We build special machines to order, each for a single plant. Several makers of automotive flap actuators want an enclosed end-of-line test station that stands in their assembly line and tests every part without handwork.

1. Volume: 20 stations a year. What touches the part must be exchangeable when a customer's part differs.
2. Part: case 44 x 70 x 26 mm, about 80 g, with a 6 mm square socket underneath, a four-pin plug at one end and a lug on each side. Handling is rated for 0.5 kg.
3. Test: load the output with 5 N m, turn at up to 80 rpm, measure torque and angle, and supply 0 to 30 V.
4. Pace: one tested part every 10 s on average, with 8 s of testing per part.
5. Line: parts come on pallets, which we supply, from left to right. The neighbours' track is 230 mm wide inside, with its belts 925 mm above the floor. Ready and busy signals are exchanged.
6. A pallet turned round must not enter, and a part turned round must not seat.
7. Operators reach in from the front many times a shift to check the electrical measurement with a master part. Motion must stop before a hand arrives (ISO 13855, ISO 13857), also at the pallet openings.
8. Space: 1,850 mm along the line, 1,200 mm deep, 2,150 mm high. At most 500 kg, and movable by hand on a level floor.
9. Supplies: 230 V single phase, 3,000 W; air at 5 bar. Hall at 15 to 35 °C.
10. Cost: EUR 40,000 a station for materials, bought parts and labour.
11. Our shop cuts, folds and machines metal, and two fitters build each station. There is no money for dies or moulds, and no furnace to stress-relieve large weldments.

## Design

**What the pace and the part demand**

1. *Three heads.* A head needs (23 + 26 + 86)/100 s of lifting, 215/250 s of crossing, 7/50 s of gripping and 30/100 s of contacting: 2.65 s each way, 5.3 s in all. A pallet moves only when the one in front has cleared its stopper, 212/145 = 1.5 s after it. With three heads the pallets go on by three places at a time, so a head gets its next one after 3 x 1.5 + 705/145 = 9.4 s. That gives (8 + 5.3 + 9.4)/3 = 7.6 s a part. Two heads would give (8 + 5.3 + 6.2)/2 = 9.8 s, which leaves too little for pins, stoppers and accelerations.

2. *Fixed nests, not testing on the pallet.* A load unit reaches 333 mm below the table's underside. To test on the pallet, all of it would have to rise, and its line would depend on each pallet's play. So the conveyor runs behind, the nests stand in front, and each head has only two axes: traverse and lift.

**Holding the measuring line straight**

3. *Frame and table.* A welded steel frame would need stress relief before its seats are machined, and we have no furnace. I use screwed 40 mm aluminium profile. A 15 mm 6061 plate on it is the common datum for fixtures, conveyor and columns.

4. *Load unit.* A 200 W servo with a 10:1 gearbox gives 0.64 x 10 x 0.9 = 5.8 N m for the 5 needed, and turns at 800 of its 3,000 rpm. Gearbox (15 N m), diaphragm couplings (13.5) and transducer (10) all bear more. The 6 mm square of the bit carries 5,000/(0.208 x 6³) = 111 MPa. Its 3 mm cross pin bends with 417 N x 2 mm/2.65 mm³ = 314 MPa, so bit and spindle are 42CrMo4 and the pin is a hardened dowel. Dowels 58 mm apart line up nest, base, table, hanger and shelf.

5. *Exchangeable contact parts.* Nest, pallet block, probe block, fingers, shoe and bit carry the part's shape. With the nest off, the cross pin can be driven out and the bit changed.

**Carrying the part**

6. *Beam.* Sixty beams of 762 mm are only 46 m a year, so an extrusion die is out. The beam is a box screwed together from a 105 x 12 web, a 120 x 10 floor, a 120 x 6 roof and a 5 mm wall. It stands on two 80 mm columns. With the front column alone it would stand out 595 mm behind that column's face, with the motor at its end.

7. *Traverse.* A 10 mm lead screw and the same 200 W servo model give 0.9 x 2π x 0.64/0.01 = 362 N. Bringing 7.5 kg to 250 mm/s in 0.05 s takes 38 N. The smaller servo would do, but one model covers six of the nine servos. The head hangs 108 mm beside the rail's middle: 74 N x 108/15 puts about 530 N on the two blocks of an 11.4 kN rail.

8. *Lift.* A 100 W servo with a brake and a 5 mm lead also gives 362 N. Lifting 5 kg takes 49 N, and pressing the part takes 46 N. The brake holds the head when torque is cut.

9. *Hand.* The fingers have windows for the part's lugs, so the grip doesn't rely on friction. A sprung acetal shoe keeps the part level and presses it home with 2 x 11 mm x 2.07 N/mm = 46 N. A load cell above the gripper watches the force.

10. *Contacts.* Four 1.5 N probes need 6 N. At 5 bar a 32 mm cylinder would push with 402 N; a sealed regulator at 1.2 bar holds it to 97 N, below the 140 N a hand bears. A second nest at each station takes the master part.

**Pallets that fit only one way**

11. Two 25 mm belts carry pallets 228 mm wide. Six pallets of 2.3 kg, at an assumed friction of 0.3 on both belt faces, drag with 81 N; the gear motor, held to 2.5 N m, pulls 2.5/0.023 = 109 N. Taper pins fix a pallet under each head. The rear hold-down bar lies 3 mm lower, in a rebate that only the rear edge has. Beside each pocket a pin stands 5 mm proud under the plug of a reversed part, which then stays 4.5 mm high.

**The open front**

12. A lifting door would have to be worked at every master check. I choose light curtains. The main field runs from 951 to 1,479 mm and a slim one below it from 842 mm. A clear pane with an angle along its edge closes the top.

13. With catalogue times, T = 12 + 4 + 10 + 25 + 5 = 56 ms, so S = 2,000 x 0.056 = 112 mm. The nearest part that travels, the cable carrier's smooth plastic loop, comes to 123 mm. The drives brake first and lose their torque 25 ms later; coasting would take longer.

14. The pallet openings leave 6 mm round a pallet, and each has its own muted curtain. All four doors have coded switches.

**Making**

- Profiles, flat bar and angle: sawn, drilled and tapped in jigs.
- Seats for bearings, nuts and dowels: mostly in milled 6061, and masked for anodising on most pieces. Those of the drive brackets and carriages are bored with their hole patterns in one set-up.
- Panels: 1.2 mm sheet, laser cut, folded with relieved corners and powder coated; aluminium above the table, steel for cabinet ends and doors. The roof stays flat, and so do the cabinet's rear panel and floor, in 2 mm aluminium.
- Ledge: 304 stainless, rolled at the corners and welded.
- Panes: 5 mm polycarbonate, 3 mm at the pallets' exit, routed. From 15 to 35 °C the 1,541 mm hood pane outgrows its frame by 1541 x 42e-6 x 20 = 1.3 mm; its slots leave 3.4.
- Nests: acetal. Pallet blocks: phenolic laminate.
- Bought: servos, screws, rails, cylinders, gearboxes, transducers, belts, curtains, PC and controls.

**Cables and hoses**

Nine lines from each head pass through clips, a carrier over the beam, a side tray and a table grommet to the cabinet. Metal panels, doors, table and beams have earth wires.

**Assembly and service**

1. Build the lower frame; fit drawer, ledge and table.
2. Fit stoppers, conveyor, load units and nests.
3. Build beams and heads on the bench; tighten each beam while its head holds a setting master in the nest, then in a pinned pallet.
4. Fit the cabinet, the glazed upper frame, panels, curtains and doors.
5. Set the conveyor driver's current limit, measure the stopping time and prove with master parts.

The lift screws are greased through a slot. Front and end doors open the cabinet and the air unit.

**Check against the brief**

- Exchange of parts: met; the contact parts come off with screws, the bit with its pin. Volume: no dies or moulds, but whether two fitters can build 20 stations a year isn't shown until their hours are worked out.
- 0.5 kg: met in running; the lift gives 362 N. When a broken light curtain dumps the air, the fingers would lose their 60 N, and only friction would keep them shut under the lugs. A piloted check block on each gripper's valve keeps the air in the closing hose; how long it holds is to be tested.
- 5 N m and 80 rpm: met, 5.8 N m at the motor's rating. Torque and angle are measured in line. 0 to 30 V: met.
- Pace: 7.6 s at constant speeds; to be tested with pins, stoppers and accelerations.
- Track, belt height and signals: met, with 230 mm between the guides, belts at 925 mm and a 12-pole socket for ready and busy.
- Reversed part: met. Reversed pallet: missed by the 107 mm that it comes inside the wall before the rear hold-down bar stops it, short of the first place. A key at that bar's level must stop it outside the left wall; its fit beside the neighbour's track has to be worked out.
- Master check: met for the electrics only. A master for torque and angle has to come on a pallet.
- Stopping distance: not yet shown at the front, where the sum gives 123 mm for the 112 needed, but from catalogue times alone. With the traverse's front stop and limit switch 130 mm further forward, where the cycle never goes, the cable carrier's loop would come within 58 mm of the field. It goes half as far as the head, so it stays 58 + 130/2 = 123 mm away. Missed at the pallet openings, where the belts run right behind the field; their nips are filled. They would pull with 130 N at the motor's rating, 260 N at its peak, so the conveyor driver's current limit holds the motor to 2.5 N m: 2.5/0.023 = 109 N beats the 81 N of drag and stays below the 140 N a hand bears. A start under six standing pallets is to be tested, as friction above 0.3 x 109/81 = 0.4 would stall the belts. Is that enough for you there, or must idle rollers replace the belts' ends? To be tested for the heads, with only 11 mm in hand: if T comes out above 123/2,000 = 61 ms, the traverse's front stop must move back.
- Reach past the guards: to be tested with a rod. Weak spots are the 12 mm under the lower field and the front angle, which 100 N bends by 100 x 1516³/(48 x 69,000 x 16,900) = 6.2 mm, opening at least 3 mm above the field.
- Size: met with doors and drawer shut, 1,670 x 1,068 x 1,934 mm over handles and screw heads. The open drawer reaches 175 mm further forward, to 1,243 mm for the 1,200 allowed, and the cabinet's front doors swing out 763 mm. On the left, where your 1,850 mm leave at most 250, the side door swings out 822 mm and the end door 300. Can you keep that room free for service? If not, the drawer needs shorter slides and these doors another way to open.
- Mass: to be weighed. The budget is 359 kg; the pieces add up to about 412 kg, over that budget but under the 500 allowed. It rolls on four castors; the force to push it by hand is to be measured.
- Power: device ratings add up to 2,585 W before losses; to be measured. Air at 5 bar: met; a pallet's pins push with 101 N, against 0.3 x 23 = 7 N of belt friction.
- 15 to 35 °C: met for the panes in slots. The left apron's screws are 860 mm apart; it outgrows the frame by 0.7 mm and has 0.5 mm of play, so it must be fitted at about 25 °C. Cabinet heat is to be tested.
- EUR 40,000: not costed; materials, bought parts and labour have to be added up before release. Stock-bar beams, shared servo models and one conveyor for all heads serve it.

The model that follows doesn't yet have the key against reversed pallets. The key must be in before a station joins a customer's line.

design.py (build123d, millimetres) builds the pieces and their assembly, and ends with product, the parts list, where each made piece names the folder of its shop programs. Its other words: bodies: what moves as one, the first standing still; joins: how the copies of a body hold; joints: a tree, each at 0 in the pose drawn; stops: copies that meet at the end of a range; couples: gears, screws, belts and cables; springs: their two ends; cables: drawn only; order: each copy with the way it comes from, and how far; show: about six seconds of the product at work; yearly: how many are made in a year; spec: the ratings, loads, sizes and flows of such a product; drives: what moves each axis; tools: tool points with their payload; tolerances: datums, sizes and fits that matter, by piece. Part 1 of 7:

FILE: design.py
"""In-line test station for automotive actuators: three two-axis heads between a pallet conveyor and three test nests."""
import math
from collections import defaultdict
from functools import cache

from build123d import *


# Frame: profile 40 x 40, slot 8, core 6.8 for M8
WIDTH, DEPTH, HEIGHT, CLEARANCE = 1600, 900, 1930, 100
P, SLOT, LIP, SLOT_DEPTH, SLOT_ROOM, CORE, KEY_HOLE = 40, 8.2, 4.5, 12.2, 20, 6.8, 7
SPAN, SIDE_SPAN, POST_X, MIDDLE = WIDTH - 2 * P, DEPTH - 2 * P, (WIDTH - P) / 2, DEPTH / 2
FRONT, REAR = P / 2, DEPTH - P / 2
TABLE, TABLE_T = 830, 15
Z_BOTTOM, Z_DOOR_HEAD, Z_BEARER, Z_SILL, Z_HOOD, Z_TOP = CLEARANCE + P / 2, 670, TABLE - TABLE_T - P / 2, 1030, 1510, HEIGHT - P / 2
CABINET_H, APRON_H, BAY_H, HOOD_H = Z_BEARER - Z_BOTTOM - P, Z_SILL - P / 2 - TABLE, Z_HOOD - Z_SILL - P, Z_TOP - Z_HOOD - P
CABINET_Z, APRON_Z, BAY_Z, HOOD_Z = (Z_BOTTOM + Z_BEARER) / 2, TABLE + APRON_H / 2, (Z_SILL + Z_HOOD) / 2, (Z_HOOD + Z_TOP) / 2
SIDE_BAY, REAR_BAY, STRUT_H = (SIDE_SPAN - P) / 2, (SPAN - P) / 2, Z_BEARER - Z_DOOR_HEAD - P
CROSS_X, STUD_X = 260, 330  # cross members and studs
CASTOR_PLATE, CASTOR_PLATE_T, CASTOR_IN, CASTOR_HOLES, CASTOR_ARM = 120, 10, 17, 58, 82

# Panels, doors and glazing
SHEET, STAINLESS, GLASS, FLANGE, INSET, GLASS_BITE, STRIP_SQUEEZE, PANEL_PLAY = 1.2, 1.5, 5, 28, 2, 10.5, 0.5, 0.3
DOOR_W, DOOR_H, DOOR_Z, DOOR_FLANGE, DOOR_GAP = 755, 500, 393, 12, 3
HINGE_Z, HINGE_H, HINGE_HOLE, HINGE_PIN, HINGE_T = 170, 44, 21, 6, 5
GRIP_W, GRIP_H, GRIP_IN = 28, 96, 66
SIDE_SEAM, LEFT_APRON_FOOT = 1020, Z_BEARER - 15  # the left side is glazed from the table up: a fixed pane, and one door above it
SIDE_DOOR_W, SIDE_DOOR_H, SIDE_DOOR_Z, SIDE_HINGE_Z = SIDE_SPAN - 2 * DOOR_GAP, Z_HOOD - P / 2 - SIDE_SEAM - 2 * DOOR_GAP, (Z_HOOD - P / 2 + SIDE_SEAM) / 2, 150
END_DOOR_W, END_DOOR_H, END_DOOR_AT, END_GRIP_AT, END_CATCH_Z = 294, 484, (-45, -48), (110, -50), 60  # in the left end panel; on the door, y runs downward
BOW, BOW_IN, BOW_Z = 120, 310, -65
STRIKE, STRIKE_H, CATCH_X = (64, 14, 3), 13.5, 40  # the coded plate that a door's switch answers to
WINDOW_W, WINDOW_H, WINDOW_X, WINDOW_RIM = 500, 270, -405, 24
MONITOR_W, MONITOR_H, MONITOR_AT, MONITOR_TURN, MONITOR_TILT, VESA = 540, 325, (378, 235, 1685), -13, 4, 100
MONITOR_BAR_X, MONITOR_BAR_W, MONITOR_BAR_T = 400, 50, 10
LAMP_L, LAMP_D, LAMP_CAP, LAMP_AT, LAMP_CLIPS = 750, 40, 10, (-5, 125, 1897), 710
CURTAIN, CURTAIN_L, CURTAIN_Z, CURTAIN_CAP, TAG_Z = 30, 500, 1215, 14, 1185
FIELD_W, FIELD_H = 16, CURTAIN_L + 2 * CURTAIN_CAP  # the field runs on through both caps
LOW_CURTAIN_X, LOW_CURTAIN_H, LOW_CURTAIN_FOOT = (7, 22), 120, (54, 3)  # a slim second curtain stands under each bar; x is counted from the post
LOW_FIELD_W, LOW_FIELD_Z = 10, 12  # its field begins this far above the table, over the keyboard's rim
HOOD_PANE_Z, HOOD_PANE_PLAY, HOOD_PANE_NOTCH = Z_HOOD - SLOT / 2, 2, (MONITOR_BAR_W + 8, MONITOR_BAR_T + 6)  # the alcove's clear floor
HOOD_ANGLE, HOOD_ANGLE_T = (50, 30), 3  # it stiffens that floor's front edge, and reaches down past the top of the field
END_CURTAIN_H, END_CURTAINS = 170, [(-POST_X, 420), (-POST_X, 770), (POST_X, 235), (POST_X, 770)]  # across the conveyor's openings
END_FIELD_H = 70  # their field begins level with the belts, above pulleys and bearings
EXIT_Y, EXIT_FOOT, LINE_SOCKET, LINE_SOCKET_AT = (250, 740), 866, 32, (256, -34)  # the right apron's opening, and the socket for the line's signals beside it
EXIT_PANE_T, EXIT_LAP = 3, 16  # a clear pane shuts that opening round the pallets
FLAT_PANEL = 2  # rear panel and floor, which have no flanges

# Ledge and drawer
LEDGE_D, LEDGE_R, LEDGE_FLOOR, LEDGE_SCREWS = 125, 100, Z_DOOR_HEAD - P / 2, (690, 770)
DRAWER_W, DRAWER_H, DRAWER_Z, DRAWER_PROUD, PULL = 490, 62, 727, 12, 96
LEDGE_LIP, LEDGE_RIB_X = 30, 290
TRAY_D, TRAY_H, RUNNER_T, SLIDE_L, SLIDE_T, SLIDE_TRAVEL, SLIDE_Y = 270, 46, 3, 250, 12.7, 175, 5
TRAY_W = 2 * (CROSS_X - P / 2 - RUNNER_T - SLIDE_T)
TRAY_Y = TRAY_D / 2 - LEDGE_D - DRAWER_PROUD + STAINLESS

# Stations: x is counted from the middle of the columns
PITCH = 470
STATIONS = [-30 + k * PITCH for k in (-1, 0, 1)]
COLUMN, CAP_T, GUSSET, GUSSET_HOLE, GUSSET_T = 80, 12, 55, 36, 6
COLUMN_Y = (215, 790)
BEAM_Z, BEAM_H, BEAM_LEFT, BEAM_RIGHT, BEAM_FRONT, BEAM_REAR = 1205, 121, -58, 67, 88, 850
BEAM_FLOOR_T, BEAM_WEB_T, BEAM_ROOF_T, BEAM_WALL_T, ROOF_SINK = 10, 10, 6, 5, 2.5  # the beam is screwed together from stock bars
COLUMN_H = BEAM_Z - CAP_T - TABLE
RIDGE_D, LOBE_D, LOBE_ROOT, CAP_BLEND = 30, 36, 7, 10  # two half-round ridges guide the cable carrier, and end in the front cap's lobes
END_CAP_T, END_PLATE_T, END_PLATE_X, END_PLATE_Z = 20, 10, (-75, 137), (1213, 1291)
DUCT_W, DUCT_H, DUCT_T, DUCT_Z = 70, 38, 2, 1252  # cable tray beside the beam
HEAD_X, HEAD_Y = -106, 380
SADDLE, SADDLE_T, SADDLE_Z, LIFT_PLATE_T, LIFT_PLATE_Z = 120, 10, 1265, 12, (1141, 1440)
LIFT_PLATE_W, SHIELD_W, SHIELD_T, SHIELD_FOOT = 68, 50, 8, 1187  # the shield stands in front of the lift's slide
CARRIER_X, CARRIER_W, CARRIER_H, CARRIER_T, CARRIER_LOOP, CARRIER_RUN, CARRIER_LINK = (BEAM_LEFT + BEAM_RIGHT) / 2, 50, 20, 2, 215, 200, 20
CARRIER_FIXED, CARRIER_MOVING, CARRIER_CLAMP, CARRIER_TAIL = 435, 400, 12, 16  # the middles of its two end runs; behind each, the strain relief and its foot
CARRIER_Z, CARRIER_R = (LIFT_PLATE_Z[1] + BEAM_Z + BEAM_H) / 2, (LIFT_PLATE_Z[1] - BEAM_Z - BEAM_H - CARRIER_H) / 2 - CARRIER_T
CLIP_D, CLIP_T, CLIP_ARM, CLIP_PITCH = 20, 2, 20, 6  # loop clamp for nine lines, three by three

# Screw axes. Their own axes: z along the screw from the fixed bearing, y up from the rail's seat, x across
SCREW_D, SCREW_H, NUT_D, NUT_L, NUT_FLANGE, NUT_PCD = 12, 32, 24, 30, 10, 32
FIXED_BEARING, FLOATING_BEARING, SPINDLE_BEARING = (10, 26, 8), (8, 22, 7), (12, 28, 8)  # 7000, 608, 6001
RETAINER_T, BUFFER_T, BRACKET_FLOOR, BLOCK_T, JOURNAL, DRIVE_END, COUPLING_L = 3, 5, 14, 16, 26, 12, 35
MOTOR_200 = dict(side=60, pilot=50, pcd=70, screw=5, shaft=14, out=30, length=80, coupling=30)  # 60 servo flange
MOTOR_100 = dict(side=40, pilot=30, pcd=46, screw=4, shaft=8, out=25, length=122, coupling=25)  # 40 servo flange; the length includes the brake
MOTOR_FLANGE, MOTOR_TIP, MOTOR_SOCKETS = 6, 51, (42, 14)  # power and encoder socket, from the motor's back
CLAMP_IN, CLAMP_SEAT, LEAD_WAY_Z, PLUG_WAY, SWITCH_WAY = 4.5, 3, 1232, 32, 14
NIP = 0.3  # the fixed bearings stand this far out of their seat, so that the retainer clamps them
SWITCH_EYE, SWITCH_LEAD, SWITCH_H = 8, -7, 14  # a traverse switch's eye and lead, from its screw
BARREL_D, BARREL_PITCH, BARREL_L, BARREL_H = 8, 1, 30, 40  # a lift switch looks through the channel's rear wall, flush with it
TRAVERSE_OVERRUN, LIFT_OVERRUN, HOME = 13, 3, 70  # a limit trips this far before its buffer: 52 and 30 ms at full speed
TRAVERSE_RANGE, TRAVERSE_LEAD, TRAVERSE_CARRIAGE, TRAVERSE_SEAT, TRAVERSE_Z = (-35, 235), 10, 124, 10, 1285  # the front stop keeps the cable carrier's loop away from the curtain's field
LIFT_RANGE, LIFT_LEAD, LIFT_CARRIAGE, LIFT_W, LIFT_DEPTH, LIFT_WEB, LIFT_Z = (-56, 44), 5, 62, 60, 52, 8, (1060, 1430)
RAIL_15 = dict(w=15, h=15, pitch=60, screw=4, head=7.5, sink=5.3, top=28, block=(34, 61.4, 39.4), holes=(26, 26), deep=5, length=410)
RAIL_MINI = dict(w=15, h=10, pitch=40, screw=3, head=6, sink=4.5, top=16, block=(32, 42, 26.7), holes=(25, 20), deep=4, length=150)
TRAVERSE_RAIL_X, LIFT_BLOCK_Z, RAIL_START, LIFT_WALL = -37, -45, 2, 5
SHOULDER, TRAVERSE_BRACKET_W, LIFT_BRACKET_W, TONGUE = 2, 60, 48, 32  # rail and bearing housings lie against the shoulders of one milled bed
TRAVERSE_BED, LIFT_BED = (TRAVERSE_RAIL_X - RAIL_15["w"] / 2, TRAVERSE_BRACKET_W / 2), (-LIFT_BRACKET_W / 2 - 0.5, LIFT_BRACKET_W / 2)
LIFT_RIB = (-12, -RAIL_MINI["w"] / 2)
NEAR_STOP = RETAINER_T + BUFFER_T
TRAVERSE_NUT = NEAR_STOP + TRAVERSE_RANGE[1] + TRAVERSE_CARRIAGE
TRAVERSE_ROOM = TRAVERSE_NUT - TRAVERSE_RANGE[0] + NUT_FLANGE + BUFFER_T
TRAVERSE_Y = HEAD_Y + TRAVERSE_NUT - TRAVERSE_CARRIAGE / 2
LIFT_NUT = NEAR_STOP - LIFT_RANGE[0] + LIFT_CARRIAGE
LIFT_ROOM = LIFT_NUT + LIFT_RANGE[1] + NUT_FLANGE + BUFFER_T
BODY_X = (BEAM_Z - TRAVERSE_Z, BEAM_Z + BEAM_H - TRAVERSE_Z)
BODY_Y = (TRAVERSE_SEAT - BEAM_RIGHT, TRAVERSE_SEAT - BEAM_LEFT)
BODY_Z = (TRAVERSE_Y - BEAM_REAR, TRAVERSE_Y - BEAM_FRONT)
COVER_T, COVER_W, WINGS, WING_X, LIFT_WINGS, LIFT_COVER_T = 3, 66, 80, SADDLE_Z - TRAVERSE_Z, 40, 1.5
COVER_SEAT, WING_TOP, LIFT_WING_TOP = BODY_Y[1] - COVER_T, BODY_Y[1] + 2, LIFT_DEPTH + 4
LIFT_TOP = LIFT_ROOM - (LIFT_Z[1] - LIFT_Z[0])
MOTOR_COVER_H, GREASE_SLOT, GREASE_SLOT_Z = 88, 10, (65, 145)  # the slide's walls end under the motor's cover; the screw is greased through the slot

# Head, and the actuator that it carries
CELL_D, CELL_H, CELL_GLAND, GRIPPER_PLATE_T, GRIPPER, FINGER_T, FINGER_L = 50, 22, (10, 12), 8, (70, 32, 33), 5, 31
HOUSING_W, HOUSING_D, HOUSING_LID, HOUSING_Z = 2 * (SCREW_H + LIFT_WEB + LIFT_COVER_T), 76, 15, (974, 1092)  # round load cell and gripper, and clear of both
JAW_STROKE, JAW_RESERVE = 7, 1  # a jaw opens this far from the part, and shuts this much further if there is none
PAD, PAD_W, PAD_L, PAD_TRAVEL, PAD_PRESS, PAD_END = 17, 16, 84, 7, 1, 27  # the sprung shoe that keeps the part level
GUIDE_D, GUIDE_L, GUIDE_BUSH, PAD_SPRING_D, PAD_SPRING_WIRE = 6, 40, (8, 10), 9.5, 1  # ISO 7379 shoulder screws, each in two bushes
PLATE_TOP = GRIPPER[2] + GRIPPER_PLATE_T
PAD_TOP, PAD_SPRING_L = PLATE_TOP - GUIDE_L, GUIDE_L - 2 * GUIDE_BUSH[1]
PART_W, PART_Y, PART_H, PART_R, PLUG_L, PLUG_Z, POCKET = 44, (-45, 25), 26, 6, 15, 16, 10
LUG, LUG_Z, LUG_PLAY = (4, 11.6, 4.8), 17, (0.8, PAD_TRAVEL)  # the fingers hold the part by its two mounting lugs
POCKET_PLAY, POCKET_LEAD_IN, FINGER_ROOM, KEY_PIN, KEY_PIN_IN = 0.2, (1.2, 4), (30, 6), (0, 33), 11
GRIPPER_Z = LIFT_Z[0] - BLOCK_T - CELL_H - PLATE_TOP

# Fixtures: y is counted from the spindle
MASTER_X, FIXTURE_T, BASE_H, NEST_H, NEST_W, NEST_Y = 122, 10, 40, 18, 76, (-55, 40)
CYLINDER, CYLINDER_Y, TOOL_PLATE, PROBE_STROKE = (112, 68, 48), -280, (10, 12), 30  # guided cylinder, bore 32
ARM_L, ARM_W, ARM_H, PROBE_BLOCK_L, PROBES = 92, 36, 20, 22, (-6, -2, 2, 6)
ARM_Y, ARM_Z = CYLINDER_Y + CYLINDER[1] + sum(TOOL_PLATE), FIXTURE_T + CYLINDER[2] / 2
CHEEK_T, CHEEK_L, CHEEK_FOOT, CHEEK_H, GUARD_T, GUARD_L, GUARD_WINDOW = 10, 72, 1, 59, 2, 124, (46, 54)  # two cheeks carry the guard over the plate's travel
TWIN, TWIN_X, TWIN_FOOT, TWIN_OUTLET, TWIN_INLET, BONNET_STEPS = (48, 60, 32), 94, 4, 16, (4, 22), ((26, 5), (21, 22), (16, 31))  # the twin regulator beside each cylinder
PART_SENSOR, PART_SENSOR_AT, SENSOR_BRACKET_W, SENSOR_BRACKET_FOOT = (20, 11, 31), (58, -24, 70), 26, 24  # it looks over the nest's rim at the part
NEST_Z = FIXTURE_T + BASE_H
PROBE_Z = NEST_Z + NEST_H - POCKET + PLUG_Z - ARM_Z - ARM_H / 2
SPINDLE_L, SPACER_L, BIT_PIN, BIT_TRAVEL, BIT_FOOT, BIT_BORE = 75, 10, 13, 10, -10, 32  # from the upper bearing's face
SPINDLE_COLLAR, RELIEF, SPACER_BORE, SPRING_D, SPRING_WIRE = (16, 17), 1, 23, 7.5, 0.7
BIT_D, BIT_PLAY, BIT_TOP, BIT_SHOULDER, BIT_SQUARE, BIT_SLOT = 8, 0.06, 27.5, 18, 6, 3.1
BIT_PIN_HOLE = 2.98  # an undersize reamer, for a press on the dowel of 3 m6
HANGER_W, HANGER_T, HANGER_H, HANGER_Y, TRANSDUCER_Z = 104, 12, 161, 26, 736  # load unit under the table
DISC_D, DISC_L, DISC_HUB, DISC_CLAMP_D, DISC_Z = 44, 48, 18, 39, 51  # its couplings, above and below the transducer
BOX, BOX_BASE, BUTTONS = (68, 115, 70), 40, 44
BOX_AT, STOP_BOX_AT = [(-256, 283), (-186, 283)], (-15, 62)
KEYBOARD, KEYBOARD_AT, MOUSE_AT = (310, 128), (-40, -52), (345, -45)  # both lie in front of the curtain's field

# Conveyor
LINE_Y, LINE_W, LINE_L, BELT_Z = 595, 230, 1386, 925
SIDE_ANGLE, SIDE_T, BASE_RAIL_OUT, LINE_POST_H, LINE_POST_SINK = 25, 3, 15, 53, 10  # each side steps down from a guide angle, past the belt's rail, to a base rail
BELT_W, BELT_T, STRIP_T, PULLEY_D, PULLEY_X, SHAFT_D, SHAFT_L, SHAFT_FLAT = 25, 2, 2, 44, 755, 12, 288, 5
BELT_Y, SHAFT_Z = (LINE_W - P) / 2, BELT_Z - BELT_T - PULLEY_D / 2  # the rails' side slots are level with the shafts
PALLET, PALLET_BLOCK = (200, LINE_W - 2, 10), (160, 130, 25)
PALLET_RIM, PALLET_BAY, PALLET_STEPS = 50, (92, 48), ((-1, -25, 36), (1, 20, 41))  # the rim guards the part; each cheek steps down in front of this y, to this height
PALLET_LOADS = (False, None, False, True, False, True)  # place by place: an empty pallet, none, or one with a part
PALLET_X = [STATIONS[0] + HEAD_X + k * PITCH / 2 for k in range(6)]
BELT_TRACK, PULLEY_HUB, PULLEY_HUB_D = BELT_W + 0.6, BELT_W / 2 + 9, 28
TIE_X, TIE_L = [x + 70 for x in STATIONS], LINE_W - 2 * P
BEARING_PLATE, BEARING_PLATE_T, TAKE_UP, JACK, JACK_T, JACK_AT = (-125, 31), 8, 8, (-170, -136), 10, (12, 5)  # counted from a shaft
NIP_GUARD, NIP_GUARD_W, NIP_GAP = (-52, -17), 35, 3
GUIDE_BAR, HOLD_DOWN_GAP, KEY_STEP = (6, 12), 0.5, 3  # the rear bar lies lower, in a rebate that only the pallet's rear edge has
GUIDE_BAR_Z = BELT_Z + PALLET[2] + HOLD_DOWN_GAP + (GUIDE_BAR[1] - KEY_STEP) / 2
LOCATOR, LOCATOR_Y, LOCATOR_PLATE, LOCATOR_STROKE, PIN_BAR, PIN_BUSH = (64, 33, 53), 20, (5, 8), 20, (196, 20, 8), (8, 12)  # guided cylinder, bore 16
STOPPER, STOPPER_ROD, STOPPER_STROKE, STOPPER_TOP, STOPPER_FOOT = (36, 36, 65), 12, 20, BELT_Z + 8 - TABLE, 35
STOPPER_AT, SENSOR_AT = ((PALLET[0] + STOPPER_ROD) / 2, -52), (70, 45)  # from a pallet's middle
OPENING_GAP = 6  # round a loaded pallet where it passes an apron
AIR, PROBE_AIR = 5, 1.2  # bar

SEAT = TABLE + NEST_Z + NEST_H - POCKET + PART_H + PAD - GRIPPER_Z
PICK = BELT_Z + PALLET[2] + PALLET_BLOCK[2] - POCKET + PART_H + PAD - GRIPPER_Z
CARRY = 35

# Cabinet
BACKPLATE, BACKPLATE_T, BACKPLATE_Z = (1280, 580), 2, 460
BACKPLATE_Y = DEPTH - P - BACKPLATE_T
DRIVE_X, DRIVE_Z = [x + d for x in STATIONS for d in (-70, -10, 50)], 655  # load, traverse, lift
DRIVE_D, DRIVE_SOCKETS = 150, (18, 60)
TRUNK, TRUNK_L, TRUNK_Z, DIN_X, DIN_Z, DIN_L = 60, 1240, 500, -180, 390, 840
VALVE_COUNT, VALVE_PITCH, VALVES_AT = 18, 20, (-420, 250)
VALVES_L = (VALVE_COUNT + 1) * VALVE_PITCH
GRIPPER_VALVES, CHECK_BLOCK_H = (0, 3, 6), 22  # a piloted check block on their outlets keeps the grippers shut when the air is dumped
BOARD, BOARD_AT, STANDOFF = (100, 70, 1.6), [(x, DIN_Z) for x in (330, 450, 570)], 10
BOARD_HOLE, TERMINALS, TERMINAL_Y = 3.2, (-30, -10, 10, 30), 28  # on a board: supply, test nest, master nest, signals
EARTH_AT, TABLE_EARTH, FLOOR_EARTH, DOOR_EARTH, HOOD_EARTH = (120, 300), (660, 770), (120, 760), (60 - DOOR_W / 2, 0), (680, 40)
LEFT_EARTH, RIGHT_EARTH, REAR_EARTH = ((x, -250) for x in (357, -357, 700))
APRON_EARTH, REAR_APRON_EARTH, HOOD_SIDE_EARTH, HOOD_BACK_EARTH, ROOF_EARTH, TRAY_EARTH = (-365, 40), (600, 30), (0, -120), (600, -60), (620, 780), (150, 20)
RISER = (BEAM_RIGHT + DUCT_W / 2, 790)  # grommet through which a head's cables leave the table
AIR_AT, REGULATOR_AT = (-222, 162), (200, 100)  # on the left end panel
ISOLATOR_AT, FAN_AT, GLAND_AT = (-150, 200), (100, 120), (-300, -220)  # on the right end panel


def grid(a, b, at=(0, 0)):
    return [(at[0] + i * a / 2, at[1] + j * b / 2) for i in (-1, 1) for j in (-1, 1)]


def pair(a, b=0, at=(0, 0)):
    return [(at[0] + i * a / 2, at[1] + i * b / 2) for i in (-1, 1)]


def bolt_circle(d, at=(0, 0)):
    return grid(d * math.cos(math.radians(45)), d * math.cos(math.radians(45)), at)


def shifted(points, *offsets):
    return [(u + a, v + b) for a, b in offsets for u, v in points]


WAYS = {"+x": (1, 0, 0), "-x": (-1, 0, 0), "+y": (0, 1, 0), "-y": (0, -1, 0), "+z": (0, 0, 1), "-z": (0, 0, -1)}


def facing(origin, z, x):
    return Location(Plane(origin, x_dir=WAYS[x], z_dir=WAYS[z]))


def on(way, level, points, along=None):
    """Places on the face that looks this way at this level; points give the other two coordinates."""
    k = "xyz".index(way[1])
    return [facing((*p[:k], level, *p[k:]), way, along or ("+y" if k == 0 else "+x")) for p in points]


def lifted(places, height):
    return [place * Pos(0, 0, height) for place in places]


def clamp_screws(d, levels=(6 - COUPLING_L / 2, COUPLING_L / 2 - 6)):
    """The seats of the screws across the slits of a hub."""
    return on("+y", CLAMP_SEAT, [(d / 2 - CLAMP_IN, z) for z in levels])


def rail_holes(rail):
    count = round(rail["length"] / rail["pitch"])
    return [(0, rail["length"] / 2 + (k - (count - 1) / 2) * rail["pitch"]) for k in range(count)]


def motor_holes(motor, at=(0, 0)):
    return bolt_circle(motor["pcd"], at)[:: 1 if motor["side"] > 40 else 3]


def trip_points(near, far, overrun):
    """Limit, home and limit of an axis whose target's edges go as far as near and far."""
    return near + overrun, near + HOME, far - overrun


def switch_holes(row, beside=0):
    return [(x, z + way * beside) for x, z, way in row]


def side_screws(w, h):
    """Where a panel's upright flanges meet the slots of the posts."""
    return [s for way, x in (("+x", -w / 2), ("-x", w / 2)) for s in on(way, x, pair(h - 100, 0, (0, P / 2 - INSET)))]


def rail_screws(w, h):
    """Where a panel's level flanges meet the slots of the rails."""
    return [s for way, y in (("+y", -h / 2), ("-y", h / 2)) for s in on(way, y, pair(w - 520, 0, (0, P / 2 - INSET)))]


# Hole patterns, each shared by the pieces that it joins
TABLE_SCREWS = [(x, y) for x in (-700, 180, 700) for y in (FRONT, REAR)] + pair(2 * CROSS_X, 0, (0, 400))
FLOOR_SCREWS = grid(2 * CROSS_X, 700, (0, MIDDLE))
ROOF_SCREWS = [(x, y) for x in (-600, 0, 600) for y in (FRONT, REAR)]
REAR_PANEL_SCREWS = grid(1200, CABINET_H + P)
LEDGE_FLOOR_SCREWS = [(x, FRONT) for x in (-600, 0, 600)]
CASTOR_SCREWS, CASTOR_RAIL_SCREWS = grid(CASTOR_HOLES, CASTOR_HOLES, (CASTOR_IN, CASTOR_IN)), [(CASTOR_ARM, 0), (0, CASTOR_ARM)]
RUNNER_SCREWS, SLIDE_SCREWS = [(70, Z_BEARER - DRAWER_Z), (170, Z_BEARER - DRAWER_Z)], pair(192)
WINDOW_SCREWS = [(x * (WINDOW_W - 36) / 2, y * (WINDOW_H - WINDOW_RIM) / 2) for x in (-1, 0, 1) for y in (-1, 1)]
READER_AT, READER_SCREWS = (WINDOW_X - WINDOW_W / 2 - 16, -35), pair(0, 70)
ARM_SCREWS, CLIP_SCREWS = pair(0, 100), pair(LAMP_CLIPS, 0, LAMP_AT[:2])
HOOD_PANE_SCREWS, LOW_CURTAIN_SCREWS = [(x, HOOD_ANGLE[0] - 10) for x in range(-720, 721, 480)], pair(0, 16, (LOW_CURTAIN_FOOT[0] - 6, 0))
COLUMN_CORES, CAP_SCREWS, GUSSET_AT = grid(P, P), grid(92, 100), (-P / 2, -COLUMN / 2 - GUSSET_HOLE)
CAP_GUSSETS = pair(0, 2 * GUSSET_AT[1], (GUSSET_AT[0], 0))
BEAM_END_SCREWS = pair(0, 64, (BODY_X[0] + BEAM_FLOOR_T / 2, TRAVERSE_SEAT)) + [(0, -BEAM_WEB_T / 2)]
BEAM_ROW = range(-100, 576, 225)
WEB_SCREWS = [(-BEAM_WEB_T / 2, z) for z in BEAM_ROW]
WALL_SCREWS = [[(x, z) for z in BEAM_ROW] for x in (BODY_X[0] + BEAM_FLOOR_T / 2, BODY_X[1] - BEAM_ROOF_T / 2)]  # into the floor, and into the roof
RIDGE_Y, RIDGE_SCREWS = (BODY_Y[0] + RIDGE_D / 2, BODY_Y[1] - RIDGE_D / 2), pair(0, 560, (0, sum(BODY_Z) / 2))
END_PLATE_SCREWS = [(x, y) for x in (-60, -3) for y in (52, 8, -36)]
DUCT_END_SCREWS, DUCT_SIDE_SCREWS = pair(36, 0, (0, 22)), pair(500, 0, (0, 20))
RETAINER_SCREWS = grid(34, 26, (0, SCREW_H))
TRAVERSE_BRACKET_SCREWS, LIFT_BRACKET_SCREWS = grid(44, 32, (0, -45)), grid(37, 28, (0, -42))
END_BLOCK_SCREWS, COVER_SCREWS, LIFT_COVER_SCREWS = [(-37, BLOCK_T / 2), (22, BLOCK_T / 2)], [(-22, 0), (4, 0)], pair(20)
BRACKET_WALL = 2 * FIXED_BEARING[2] + 3
TRAVERSE_BLOCKS = pair(0, TRAVERSE_CARRIAGE / 2, (TRAVERSE_RAIL_X, -TRAVERSE_CARRIAGE / 2))
NUT_HOUSING = NUT_L + 2
TRAVERSE_EYES = trip_points(NEAR_STOP + TRAVERSE_CARRIAGE - NUT_HOUSING, TRAVERSE_ROOM - BUFFER_T, TRAVERSE_OVERRUN)
TRAVERSE_SWITCHES = [(0, eye - way * SWITCH_EYE, way) for eye, way in zip(TRAVERSE_EYES, (-1, 1, 1))]  # x, z and the way to the eye
LIFT_SWITCHES = [(BARREL_H, eye) for eye in trip_points(NEAR_STOP, LIFT_NUT + LIFT_RANGE[1], LIFT_OVERRUN)]
LIFT_CLIPS, CABLE_ARM_SCREWS, CABLE_ARM_CLIP = pair(0, 230, ((SHOULDER - LIFT_WEB) / 2, 30)), pair(30, 0, (0, LIFT_TOP + 35)), (115, LIFT_TOP + 35)
WING_SCREWS, SADDLE_SCREWS, LIFT_WING_SCREWS = grid(96, WINGS), grid(36, WINGS), grid(LIFT_WINGS, 24, (0, -43))
SHIELD_SCREWS, MOTOR_COVER_SCREWS, HOUSING_SCREWS = pair(0, 200, (0, 45)), pair(30, 0, (0, LIFT_TOP + MOTOR_COVER_H - 12)), pair(20, 0, (0, LIFT_ROOM - 17.5))
FOOT_SCREWS, CELL_SCREWS, HUB_SCREWS, GRIPPER_SCREWS = grid(37, 17, (0, -17.5)), pair(0, 42), pair(12), pair(60)
CELL_DOWELS, HUB_DOWELS, GRIPPER_DOWELS, PAD_GUIDES = pair(0, 28, (-13, 0)), pair(0, 14), pair(40), pair(0, 70)
FOOT_CELL_SCREWS, FOOT_CELL_DOWELS = ([(y, SCREW_H + x) for x, y in pattern] for pattern in (CELL_SCREWS, CELL_DOWELS))
FINGER_SCREWS, CARRIER_SCREWS, LIFT_PLATE_TOP_SCREWS = pair(8, 0, (0, -6)), pair(42, 0, (0, CARRIER_RUN / 2 + CARRIER_CLAMP + CARRIER_TAIL - 6)), pair(0, 36)
FIXTURE_SCREWS, CYLINDER_SCREWS = [(-28, -150), (28, -150), (0, -80)], pair(96, 24, (0, CYLINDER[1] / 2))
NEST_SCREWS, BASE_SCREWS = grid(62, 68, (0, -12)), grid(32, 72, (0, -8))
LINE_DOWELS = pair(58, 0, (0, HANGER_Y + HANGER_T / 2))  # in line through nest, base, fixture plate, table, hanger and shelf
TOOL_SCREWS, PROBE_BLOCK_SCREWS = pair(56), pair(26)
CHEEK_SCREWS, GUARD_SCREWS = pair(50, 0, (CYLINDER[1] / 2, CYLINDER[2] / 2)), grid(CYLINDER[0] + CHEEK_T, 58)
TWIN_SCREWS, BONNETS = pair(0, TWIN[1] + 12, (-16, 0)), pair(0, 28, (-8, 0))
PART_SENSOR_SCREWS, SENSOR_BRACKET_SCREWS = pair(0, 25.4), pair(13, 0, (0, 16))
HANGER_SCREWS, TRANSDUCER_SCREWS, TRANSDUCER_DOWELS, GEARBOX_SCREWS = pair(90, 0, (0, HANGER_Y + HANGER_T / 2)), pair(26, 30), pair(26, -30), bolt_circle(52)
BOX_SCREWS, STRIKE_SCREWS, END_CURTAIN_SCREWS, GEAR_MOTOR_SCREWS = pair(36, BOX[1] + 11), pair(50), pair(0, CURTAIN + 14), pair(44, 40, (-34, 0))
PALLET_SCREWS, PALLET_DOWELS, PINS, STOPPER_SCREWS = pair(120), pair(120, 0, (0, -30)), pair(180), pair(25, 25)
DOOR_STUDS = shifted(STRIKE_SCREWS, *pair(0, 2 * (DOOR_Z - CLEARANCE - P - STRIKE_H), (DOOR_W / 2 + 2 - CATCH_X, 0)))  # at both edges: one door is the other turned over
UPRIGHT_STRIKE, END_CATCH_SCREWS = [(v, u) for u, v in STRIKE_SCREWS], pair(20, 0, (0, -13))
END_OPENING = tuple(END_DOOR_AT[0] + k * (END_DOOR_W / 2 + DOOR_GAP) for k in (-1, 1))
END_DOOR_STUDS, END_DOOR_EARTH = shifted(UPRIGHT_STRIKE, (END_DOOR_W / 2 + DOOR_GAP - STRIKE_H, END_CATCH_Z)), (60 - END_DOOR_W / 2, 0)
END_HINGE_SCREWS = pair(0, 2 * HINGE_Z, (END_OPENING[1] - 1 + HINGE_HOLE, END_DOOR_AT[1]))
END_CATCH_HOLES = [(END_OPENING[0] + z, END_DOOR_AT[1] - END_CATCH_Z + x) for x, z in END_CATCH_SCREWS]
APRON_POST_SCREWS, APRON_RAIL_SCREWS = grid(DEPTH - P, 120, (0, 10)), pair(400, 0, (0, Z_BEARER - APRON_Z))
LOCATOR_SCREWS, LOCATOR_DOWELS, PIN_BAR_SCREWS, PIN_BAR_DOWELS = pair(52, 22), pair(52, -22), pair(20), pair(54)
PALLET_PLACES = [(x, LINE_Y) for x in PALLET_X]
LOCATORS, STOPPERS, SENSORS = shifted(PALLET_PLACES[::2], (0, LOCATOR_Y)), shifted(PALLET_PLACES, STOPPER_AT), shifted(PALLET_PLACES, SENSOR_AT)
LINE_POST_X, POST_SIDE_SCREW, POST_TIE_SCREW = (-510, -170, 170, 510), (-9, SHAFT_Z - TABLE - P), (9, -BASE_RAIL_OUT)
LINE_RAIL_SCREWS, GUIDE_BAR_SCREWS = shifted([POST_SIDE_SCREW], *[(x, P) for x in LINE_POST_X]), [(x, 0) for x in range(-660, 661, 330)]
BEARING_PLATE_SCREWS, JACK_SCREWS, NIP_GUARD_SCREWS = pair(30, 0, (-92, 0)), pair(20, 0, (sum(JACK) / 2, 0)), pair(0, 20, (-42, 0))
LINE_FOOT_SCREWS = shifted([POST_TIE_SCREW], *[(x, 0) for x in LINE_POST_X])
FLANGE_BEARING_SCREWS, SLEEVE_SCREW, COLLAR_SCREW = pair(48), [(0, -36)], [(0, 15.5)]
BACKPLATE_SCREWS, DRIVE_SCREWS, TRUNK_SCREWS, DIN_SCREWS = grid(2 * STUD_X, 540), pair(0, 156), pair(1120) + pair(400), pair(DIN_L - 20) + pair(200)
VALVE_SCREWS, BOARD_SCREWS, REGULATOR_SCREWS, ISOLATOR_SCREWS, FAN_SCREWS = pair(VALVES_L + 16), grid(BOARD[0] - 10, BOARD[1] - 10), pair(60), pair(48, 48), grid(105, 105)

# Ways for cables and hoses
FIXTURE_WAYS = [(HEAD_X + 58, 275), (MASTER_X - 53, 275)]
TWINS = [(s + x, HEAD_Y + CYLINDER_Y + CYLINDER[1] / 2) for s in STATIONS for x in (HEAD_X - TWIN_X, MASTER_X + TWIN_X)]
TWIN_WAYS = [(x + aside, 198) for (x, _), aside in zip(TWINS, (0, -14, 8, 0, -18, 0))]  # clear of the cross members
LOCATOR_WAYS, STOPPER_WAYS = shifted(LOCATORS, (45, -LOCATOR[1] / 2 - 8)), shifted(STOPPERS, (-45, -STOPPER[1] / 2 - 8))
END_CURTAIN_WAYS = [(x - math.copysign(P, x), y - 50) for x, y in END_CURTAINS]
CURTAIN_WAYS, DOOR_WAY, MOTOR_WAY, HOOD_RISER = pair(SPAN - CURTAIN, 0, (0, 60)), (-740, 835), (555, LINE_Y), (720, 820)
BOX_WAYS = [(x, 425) for x in (-700, -216, 220)]
TABLE_WAYS = shifted(FIXTURE_WAYS, *[(s, 0) for s in STATIONS]) + TWIN_WAYS + LOCATOR_WAYS + STOPPER_WAYS + BOX_WAYS + CURTAIN_WAYS + END_CURTAIN_WAYS + [DOOR_WAY, MOTOR_WAY]
GROMMETS = shifted([RISER], *[(s, 0) for s in STATIONS]) + [HOOD_RISER]
HOOD_WAYS = [(MONITOR_BAR_X + 160, 60), (-415, -155)]  # for the monitor and for the lamp
MOTOR_BACK = TRAVERSE_Y + MOTOR_TIP + MOTOR_200["out"] + MOTOR_200["length"]
BEAM_WAYS = [MOTOR_BACK - y for y in (sum(MOTOR_SOCKETS) / 2, 70)]  # for the motor's plugs, and for the switches' leads
BEAM_HOLES, TRAY_HOLE = [(LEAD_WAY_Z - TRAVERSE_Z, TRAVERSE_Y - y) for y in BEAM_WAYS], (0, RISER[1] - (BEAM_FRONT + BEAM_REAR) / 2)

# Features
THREAD_PITCH = {3: 0.5, 4: 0.7, 5: 0.8, 6: 1, 8: 1.25}
TAP_DRILL = {3: 2.5, 4: 3.3, 5: 4.2, 6: 5, 8: 6.8}
CLEARANCE_HOLE = {3: 3.4, 4: 4.5, 5: 5.5, 6: 6.6, 8: 9}
COUNTERBORE = {3: 6, 4: 8, 5: 10, 6: 11, 8: 15}
CLINCH_HOLE, STUD_HOLE = {3: 4.2, 4: 5.4}, 5  # for self-clinching nuts, and studs M5
DOWELS = {"Small dowel": (4, 10), "Key pin": (6, 16), "Dowel": (6, 20), "Long dowel": (6, 50)}
PRESS_FIT = 0.025  # s6 on a shank of 6
DOWEL_SLOT = 1  # a slotted dowel seat is this much longer than wide
CONTACT_WASHER = (5.3, 16, 1.2)
PANE_WASHER = (5.3, 15, 1)  # ISO 7093
CUT = Mode.SUBTRACT
UP, DOWN = (Align.CENTER, Align.CENTER, Align.MIN), (Align.CENTER, Align.CENTER, Align.MAX)


def block(x, y, z, mode=Mode.ADD, r=0, about=Axis.Z):
    """A box; each side is a pair of limits or a size about zero. r rounds the edges along one axis."""
    limits = [sorted(v) if isinstance(v, tuple) else (-v / 2, v / 2) for v in (x, y, z)]
    solid = Solid.make_box(*(b - a for a, b in limits), Plane(tuple(a for a, _ in limits)))
    add(solid.fillet(r, solid.edges().filter_by(about)) if r else solid, mode=mode)


def rod(d, z0, z1, at=(0, 0), mode=Mode.ADD):
    with Locations((*at, min(z0, z1))):
        Cylinder(d / 2, abs(z1 - z0), align=UP, mode=mode)


def boss(places, d, height):
    with Locations(*places):
        Cylinder(d / 2, height, align=UP)


def bore(places, d, depth):
    with Locations(*places):
        Cylinder(d / 2, depth, align=DOWN, mode=CUT)


def seat(places, d, depth, lead_in=0.4):
    """A fitting bore, H7, with its lead-in."""
    bore(places, d, depth)
    with Locations(*places):
        Cone(d / 2, d / 2 + lead_in, lead_in, align=DOWN, mode=CUT)


def reamed(places, d, depth):
    """A blind hole for a dowel; the drill goes deeper than the reamer."""
    seat(places, d, depth)
    bore(places, d - 0.2, depth + 2)


def hole_and_slot(places, d, depth):
    """The two dowel seats of a bought unit: the second is a slot toward the first, so that their distance is free."""
    first, second = places
    toward = (second.inverse() * first).position
    bore([first], d, depth)
    with BuildSketch(Plane(second), mode=Mode.PRIVATE) as outline:
        SlotCenterToCenter(DOWEL_SLOT, d, rotation=math.degrees(math.atan2(toward.Y, toward.X)))
    extrude(outline.sketch, amount=-depth, mode=CUT)


def clear(places, m, depth):
    bore(places, CLEARANCE_HOLE[m], depth)


def sunk(places, m, depth, head=None):
    clear(places, m, depth)
    bore(places, COUNTERBORE[m], head or m + 0.5)


def tapped(places, m, depth, blind=True):
    bore(places, m, depth)
    if blind:
        bore(places, TAP_DRILL[m], depth + math.ceil(3 * THREAD_PITCH[m]))


def slit(screws, d, length, m=3):
    """A hub's slit, with the hole of the screw that draws it shut."""
    with Locations(*screws):
        block((CLAMP_IN - d / 2, d), length, (-CLAMP_SEAT - 0.5, 0.5 - CLAMP_SEAT), CUT)
    bore(lifted(screws, d), COUNTERBORE[m], d)
    clear(screws, m, CLAMP_SEAT)
    bore(screws, m, d)


def prism(plane, points, start, end, mode=Mode.ADD):
    """A polygon, each corner (u, v) or (u, v, radius), extruded between two levels of its plane."""
    with BuildSketch(plane.offset(start), mode=Mode.PRIVATE) as outline:
        Polygon(*[p[:2] for p in points], align=None)
        for u, v, r in (p for p in points if len(p) == 3):
            fillet(outline.vertices().sort_by_distance((u, v, 0))[0], r)
    extrude(outline.sketch, amount=end - start, dir=plane.z_dir, mode=mode)


def turned(points):
    """An outline of (diameter, z), revolved about z."""
    with BuildSketch(Plane.XZ, mode=Mode.PRIVATE) as outline:
        Polygon(*[(d / 2, z) for d, z in points], align=None)
    revolve(outline.sketch.faces(), Axis.Z)


def channel(w, depth, t, legs=(True, True)):
    """Section of a sheet with its edges folded up; the inside radius is one thickness."""
    leg = [(w / 2, 0, 2 * t), (w / 2, depth), (w / 2 - t, depth), (w / 2 - t, t, t)]
    first, second = (leg if folded else [(w / 2, 0), (w / 2, t)] for folded in legs)
    return second + [(-u, *rest) for u, *rest in reversed(first)]


def pan(w, h, depth, t, lower=True):
    """A sheet on z = 0 with its flanges folded toward +z, and relieved corners."""
    relief = 2 * t + 1
    prism(Plane.XZ, channel(w, depth, t), relief - h / 2, h / 2 - relief * lower)
    prism(Plane.YZ, channel(h, depth, t, (lower, True)), relief - w / 2, w / 2 - relief)


@cache
def profile_section(cells=1):
    """Slot 8 profile of 40 or 80 square."""
    half = cells * P / 2
    flank = [(SLOT / 2, 0), (SLOT / 2, -LIP), (SLOT_ROOM / 2, -LIP), (SLOT_ROOM / 2, 4 - SLOT_DEPTH), (SLOT_ROOM / 2 - 4, -SLOT_DEPTH)]
    with BuildSketch(mode=Mode.PRIVATE) as section:
        RectangleRounded(2 * half, 2 * half, 3)
        with PolarLocations(0, 4), Locations((0, half)), GridLocations(P, 0, cells, 1):
            Polygon(*[(-u, v) for u, v in flank], *reversed(flank), align=None, mode=CUT)
        with GridLocations(P, P, cells, cells):
            Circle(CORE / 2, mode=CUT)
        with GridLocations(2 * half - 10, 2 * half - 10, 2, 2):
            Rectangle(6, 6, mode=CUT)
        if cells > 1:
            with PolarLocations(0, 2, angular_range=180):
                Rectangle(2 * half - 8, 15, mode=CUT)
            Rectangle(28, 28, mode=CUT)
    return section.sketch


def profile(axis, length, tap=True, cells=1):
    """A length of profile about the origin, its cores tapped M8 at both ends."""
    plane = {"x": Plane.YZ, "y": Plane.XZ, "z": Plane.XY}[axis]
    extrude(plane * profile_section(cells), amount=length / 2, both=True)
    if tap:
        cores = COLUMN_CORES if cells > 1 else [(0, 0)]
        tapped(on("+" + axis, length / 2, cores) + on("-" + axis, -length / 2, cores), 8, 20, blind=False)


def key_holes(way, points):
    """Holes through a profile by which the key reaches a screw head in its far slot."""
    bore(on(way, P / 2, points), KEY_HOLE, P)


# Frame
SIDE_LEVELS = (Z_BOTTOM, Z_BEARER, Z_SILL, Z_HOOD, Z_TOP)
POST_Z = (HEIGHT + CLEARANCE) / 2


def post(levels):
    with BuildPart() as part:
        profile("z", HEIGHT - CLEARANCE, tap=False)
        key_holes("+x", [(0, z - POST_Z) for z in levels])
        key_holes("+y", [(0, z - POST_Z) for z in SIDE_LEVELS])
        tapped(on("-z", CLEARANCE - POST_Z, [(0, 0)]), 8, 14, blind=False)
    return part.part


def make_front_post():
    return post((Z_BOTTOM, Z_DOOR_HEAD, Z_BEARER, Z_TOP))


def make_rear_post():
    return post(SIDE_LEVELS)


def make_long_rail():
    with BuildPart() as part:
        profile("x", SPAN)
    return part.part


def make_bearer_rail():
    with BuildPart() as part:
        profile("x", SPAN)
        key_holes("+y", pair(2 * CROSS_X))
        key_holes("+z", pair(2 * STUD_X))
    return part.part


def make_rear_rail():
    with BuildPart() as part:
        profile("x", SPAN)
        key_holes("+z", [(0, 0)])
    return part.part


def make_cross_rail():
    with BuildPart() as part:
        profile("y", SIDE_SPAN)
    return part.part


def make_side_rail():
    with BuildPart() as part:
        profile("y", SIDE_SPAN)
        key_holes("+z", [(0, 0)])
        key_holes("+x", [(0, 0)])
    return part.part


def upright(length, cells=1):
    with BuildPart() as part:
        profile("z", length, cells=cells)
    return part.part


def make_mullion():
    return upright(BAY_H)


def make_stud():
    return upright(CABINET_H)


def make_strut():
    return upright(STRUT_H)

def slot_cover(length):
    """Its face lies on y = 0, flush with the profile; the barbs catch behind the lips."""
    half = [(4.05, 0), (4.05, LIP), (4.5, LIP), (3.8, 7), (3, 7), (3, 1.2)]
    with BuildPart() as part:
        prism(Plane.XY, half + [(-u, v) for u, v in reversed(half)], -length / 2, length / 2)
    return part.part


def make_rail_slot_cover():
    return slot_cover(SPAN)


def make_post_slot_cover():
    return slot_cover(HEIGHT - TABLE)


def make_hinge_slot_cover():
    return slot_cover(2 * HINGE_Z - HINGE_H)


def make_short_slot_cover():
    return slot_cover(60)


def make_castor_plate():
    near, far = -P / 2, CASTOR_PLATE - P / 2
    with BuildPart() as part:
        prism(Plane.XY, [(near, near, 3), (far, near), (far, 35), (35, far), (near, far)], -CASTOR_PLATE_T, 0)
        sunk(on("-z", -CASTOR_PLATE_T, [(0, 0)]), 8, CASTOR_PLATE_T, head=5)
        clear(on("-z", -CASTOR_PLATE_T, CASTOR_RAIL_SCREWS), 6, CASTOR_PLATE_T)
        tapped(on("-z", -CASTOR_PLATE_T, CASTOR_SCREWS), 6, CASTOR_PLATE_T, blind=False)
    return part.part


CASTOR_H, WHEEL_D, WHEEL_TRAIL = CLEARANCE - CASTOR_PLATE_T, 50, 32


def make_castor_body():
    with BuildPart() as part:
        block(73, 73, (-6, 0), r=7)
        rod(62, -18, -6)
        prism(Plane.YZ, [(-30, -18), (-52, -45, 10), (-48, -74, 8), (-16, -74, 8), (-4, -62), (46, -62, 4), (46, -34, 10), (30, -18)], -23, 23)
        block(28, (-60, -4), (-80, -36), CUT)
        block(50, (4, 40), (-50, -38), CUT)
        bore(on("+x", 23, [(-WHEEL_TRAIL, WHEEL_D / 2 - CASTOR_H)]), 8, 46)
        rod(12, -62, -50, (0, 22), CUT)
        clear(on("+z", 0, grid(CASTOR_HOLES, CASTOR_HOLES)), 6, 6)
    return part.part


def make_castor_wheel():
    centre = [(-WHEEL_TRAIL, WHEEL_D / 2 - CASTOR_H)]
    with BuildPart() as part:
        boss(on("+x", -13, centre), WHEEL_D, 26)
        chamfer(part.edges().filter_by(GeomType.CIRCLE), 2)
        boss(on("+x", -23, centre), 8, 46)
    return part.part


def make_castor_foot():
    with BuildPart() as part:
        rod(48, -CASTOR_H, 14 - CASTOR_H, (0, 22))
        rod(12, 14 - CASTOR_H, -50, (0, 22))
        rod(34, -50, -38, (0, 22))
    return part.part


def make_table():
    fixtures = [(s + x, HEAD_Y) for s in STATIONS for x in (HEAD_X, MASTER_X)]
    spindles = [(s + HEAD_X, HEAD_Y) for s in STATIONS]
    boxes = shifted(BOX_AT, *[(s, 0) for s in STATIONS])
    regulators = shifted(TWIN_SCREWS, *TWINS[::2]) + shifted([(-u, v) for u, v in TWIN_SCREWS], *TWINS[1::2])
    brackets = [(x + hand * PART_SENSOR_AT[0], y + PART_SENSOR_AT[1]) for (x, y), hand in zip(fixtures, (1, -1) * len(STATIONS))]
    feet = [(k * x, LINE_Y + k * (y - LINE_W / 2)) for x, y in LINE_FOOT_SCREWS for k in (-1, 1)]
    curtains = shifted(END_CURTAIN_SCREWS, *END_CURTAINS) + [(k * (SPAN / 2 - x), FRONT + y) for x, y in LOW_CURTAIN_SCREWS for k in (-1, 1)]
    with BuildPart() as part:
        with BuildSketch(), Locations((0, MIDDLE)):
            Rectangle(WIDTH, DEPTH)
            with GridLocations(WIDTH, DEPTH, 2, 2):
                RectangleRounded(2 * P + 4, 2 * P + 4, 7, mode=CUT)
        extrude(amount=-TABLE_T)
        sunk(on("+z", 0, TABLE_SCREWS), 6, TABLE_T, head=9)
        sunk(on("+z", 0, shifted(HANGER_SCREWS, *spindles)), 6, TABLE_T)
        clear(on("+z", 0, shifted(COLUMN_CORES, *[(s, y) for s in STATIONS for y in COLUMN_Y])), 8, TABLE_T)
        tapped(on("+z", 0, shifted(FIXTURE_SCREWS, *fixtures) + shifted([GUSSET_AT], *[(s, COLUMN_Y[0]) for s in STATIONS])), 6, TABLE_T, blind=False)
        tapped(on("+z", 0, shifted(BOX_SCREWS, *boxes) + shifted([(v, -u) for u, v in BOX_SCREWS], STOP_BOX_AT)), 4, TABLE_T, blind=False)
        tapped(on("+z", 0, shifted(STOPPER_SCREWS, *STOPPERS) + curtains), 4, TABLE_T, blind=False)
        tapped(on("+z", 0, regulators + shifted(SENSOR_BRACKET_SCREWS, *brackets)), 4, TABLE_T, blind=False)
        clear(on("+z", 0, shifted(LOCATOR_SCREWS, *LOCATORS)), 4, TABLE_T)
        seat(on("+z", 0, shifted(LINE_DOWELS, *spindles)), 6, TABLE_T)
        seat(on("+z", 0, shifted(LOCATOR_DOWELS, *LOCATORS)), 4, TABLE_T)
        clear(on("+z", 0, feet + shifted(GEAR_MOTOR_SCREWS, (PULLEY_X, LINE_Y))), 6, TABLE_T)
        bore(on("+z", 0, spindles + GROMMETS), 44, TABLE_T)
        bore(on("+z", 0, [STOP_BOX_AT] + TABLE_WAYS), 22, TABLE_T)
        bore(on("+z", 0, SENSORS), 13, TABLE_T)
        tapped(on("+z", 0, [TABLE_EARTH]), 5, TABLE_T, blind=False)
    return part.part


# Panels and glazing
def panel(w, h, screws, lower=True):
    pan(w, h, FLANGE, SHEET, lower)
    clear(lifted(screws, SHEET + PANEL_PLAY), 5, SHEET)


def earth_hole(at, t=SHEET):
    bore(on("+z", t, [at]), STUD_HOLE, t)


def make_left_end_panel():
    with BuildPart() as part:
        panel(SIDE_SPAN - 2 * PANEL_PLAY, CABINET_H - 2, side_screws(SIDE_SPAN, CABINET_H))
        earth_hole(LEFT_EARTH)
        bore(on("+z", SHEET, [AIR_AT]), 16.5, SHEET)
        clear(on("+z", SHEET, shifted(REGULATOR_SCREWS, REGULATOR_AT) + END_CATCH_HOLES), 4, SHEET)
        clear(on("+z", SHEET, END_HINGE_SCREWS), 5, SHEET)
        with Locations(END_DOOR_AT):
            block(END_DOOR_W + 2 * DOOR_GAP, END_DOOR_H + 2 * DOOR_GAP, 10, CUT, r=3)
    return part.part


def make_end_door():
    with BuildPart() as part:
        pan(END_DOOR_W, END_DOOR_H, DOOR_FLANGE, SHEET)
        earth_hole(END_DOOR_EARTH)
        bore(on("+z", SHEET, END_DOOR_STUDS), STUD_HOLE, SHEET)
        with Locations(END_GRIP_AT):
            block(GRIP_W, GRIP_H, 10, CUT)
        clear(on("+z", SHEET, pair(0, 2 * HINGE_Z, (HINGE_HOLE - 2 - END_DOOR_W / 2, 0))), 5, SHEET)
    return part.part


def make_right_end_panel():
    with BuildPart() as part:
        panel(SIDE_SPAN - 2 * PANEL_PLAY, CABINET_H - 2, side_screws(SIDE_SPAN, CABINET_H))
        earth_hole(RIGHT_EARTH)
        bore(on("+z", SHEET, [GLAND_AT]), 20.5, SHEET)
        bore(on("+z", SHEET, [ISOLATOR_AT]), 46, SHEET)
        clear(on("+z", SHEET, shifted(ISOLATOR_SCREWS, ISOLATOR_AT) + shifted(FAN_SCREWS, FAN_AT)), 4, SHEET)
        with BuildSketch(), Locations(FAN_AT), GridLocations(0, 11, 1, 9):
            SlotOverall(90, 6)
        extrude(amount=SHEET, mode=CUT)
    return part.part


def make_rear_panel():
    with BuildPart() as part:
        block(SPAN + P, CABINET_H + 2 * P - 10, (0, FLAT_PANEL), r=3)
        clear(on("+z", FLAT_PANEL, REAR_PANEL_SCREWS), 5, FLAT_PANEL)
        earth_hole(REAR_EARTH, FLAT_PANEL)
        with BuildSketch(), Locations((-640, -200)), GridLocations(110, 14, 2, 8):
            SlotOverall(90, 6)
        extrude(amount=FLAT_PANEL, mode=CUT)
    return part.part


OPENING_TOP = BELT_Z + PALLET[2] + PALLET_RIM + OPENING_GAP
EXIT_PANE_SCREWS = [(MIDDLE - y, z - APRON_Z) for y in (EXIT_Y[0] + 40, sum(EXIT_Y) / 2, EXIT_Y[1] - 40) for z in (EXIT_FOOT - EXIT_LAP / 2, OPENING_TOP + EXIT_LAP / 2)]


def pallet_opening(middle, t):
    """The way for a loaded pallet through a pane that lies on z = 0."""
    with BuildSketch(mode=Mode.PRIVATE) as opening:
        for width, foot, top in ((PALLET[1], BELT_Z - OPENING_GAP, BELT_Z + PALLET[2] + OPENING_GAP), (PALLET_BLOCK[1], BELT_Z, OPENING_TOP)):
            with Locations((middle, (foot + top) / 2 - APRON_Z)):
                Rectangle(width + 2 * OPENING_GAP, top - foot)
        fillet(opening.vertices(), 4)
    extrude(opening.sketch, amount=t, mode=CUT)


def make_left_apron():
    """A clear pane on the posts and the bearer rail. Its opening has the outline of a pallet and leaves the pulleys covered"""
    half = DEPTH / 2 - 5
    with BuildPart() as part:
        block(2 * half, (LEFT_APRON_FOOT - APRON_Z, SIDE_SEAM - APRON_Z), (0, GLASS), r=4)
        block((-DEPTH, P + 2 - MIDDLE), (-DEPTH, TABLE + 2 - APRON_Z), (0, GLASS), CUT, r=4)  # round the ledge's band
        pallet_opening(LINE_Y - MIDDLE, GLASS)
        clear(on("+z", GLASS, APRON_POST_SCREWS + APRON_RAIL_SCREWS), 5, GLASS)
    return part.part


def make_right_apron():
    with BuildPart() as part:
        panel(SIDE_SPAN - 2 * PANEL_PLAY, APRON_H - 2, side_screws(SIDE_SPAN, APRON_H), lower=False)
        earth_hole(APRON_EARTH)
        block(tuple(MIDDLE - y for y in EXIT_Y), (EXIT_FOOT - APRON_Z, OPENING_TOP - APRON_Z), 10, CUT, r=4)
        bore(on("+z", SHEET, [LINE_SOCKET_AT]), LINE_SOCKET + 0.5, SHEET)
        clear(on("+z", SHEET, EXIT_PANE_SCREWS), 5, SHEET)
    return part.part


def make_exit_pane():
    """It lies outside on the right apron. Its opening has the outline of a pallet and leaves the pulleys covered"""
    (front, rear), lap = EXIT_Y, EXIT_LAP
    with BuildPart() as part:
        block((MIDDLE - rear - lap, MIDDLE - front + lap), (EXIT_FOOT - lap - APRON_Z, OPENING_TOP + lap - APRON_Z), (0, EXIT_PANE_T), r=4)
        pallet_opening(MIDDLE - LINE_Y, EXIT_PANE_T)
        clear(on("+z", EXIT_PANE_T, EXIT_PANE_SCREWS), 5, EXIT_PANE_T)
    return part.part


def make_rear_apron():
    with BuildPart() as part:
        panel(SPAN - 2 * PANEL_PLAY, APRON_H - 2, side_screws(SPAN, APRON_H), lower=False)
        earth_hole(REAR_APRON_EARTH)
    return part.part


def make_hood_side():
    with BuildPart() as part:
        panel(SIDE_SPAN - 2 * PANEL_PLAY, HOOD_H - 2, side_screws(SIDE_SPAN, HOOD_H))
        earth_hole(HOOD_SIDE_EARTH)
    return part.part


def make_hood_back():
    with BuildPart() as part:
        panel(SPAN - 2, HOOD_H - 2 * PANEL_PLAY, rail_screws(SPAN, HOOD_H))
        earth_hole(HOOD_BACK_EARTH)
    return part.part


def make_hood_wall():
    with BuildPart() as part:
        panel(SPAN - 2, HOOD_H - 2 * PANEL_PLAY, rail_screws(SPAN, HOOD_H))
        with Locations((WINDOW_X, 0)):
            block(WINDOW_W - 2 * WINDOW_RIM, WINDOW_H - 2 * WINDOW_RIM, 10, CUT, r=20)
        clear(on("+z", SHEET, shifted(WINDOW_SCREWS, (WINDOW_X, 0)) + shifted(READER_SCREWS, READER_AT)), 4, SHEET)
        earth_hole(HOOD_EARTH)
        bore(on("+z", SHEET, HOOD_WAYS), 25, SHEET)
        bore(on("+z", SHEET, [READER_AT]), 14, SHEET)
    return part.part


def make_window_pane():
    with BuildPart() as part:
        block(WINDOW_W, WINDOW_H, (0, GLASS), r=12)
        clear(on("+z", GLASS, WINDOW_SCREWS), 5, GLASS)
    return part.part
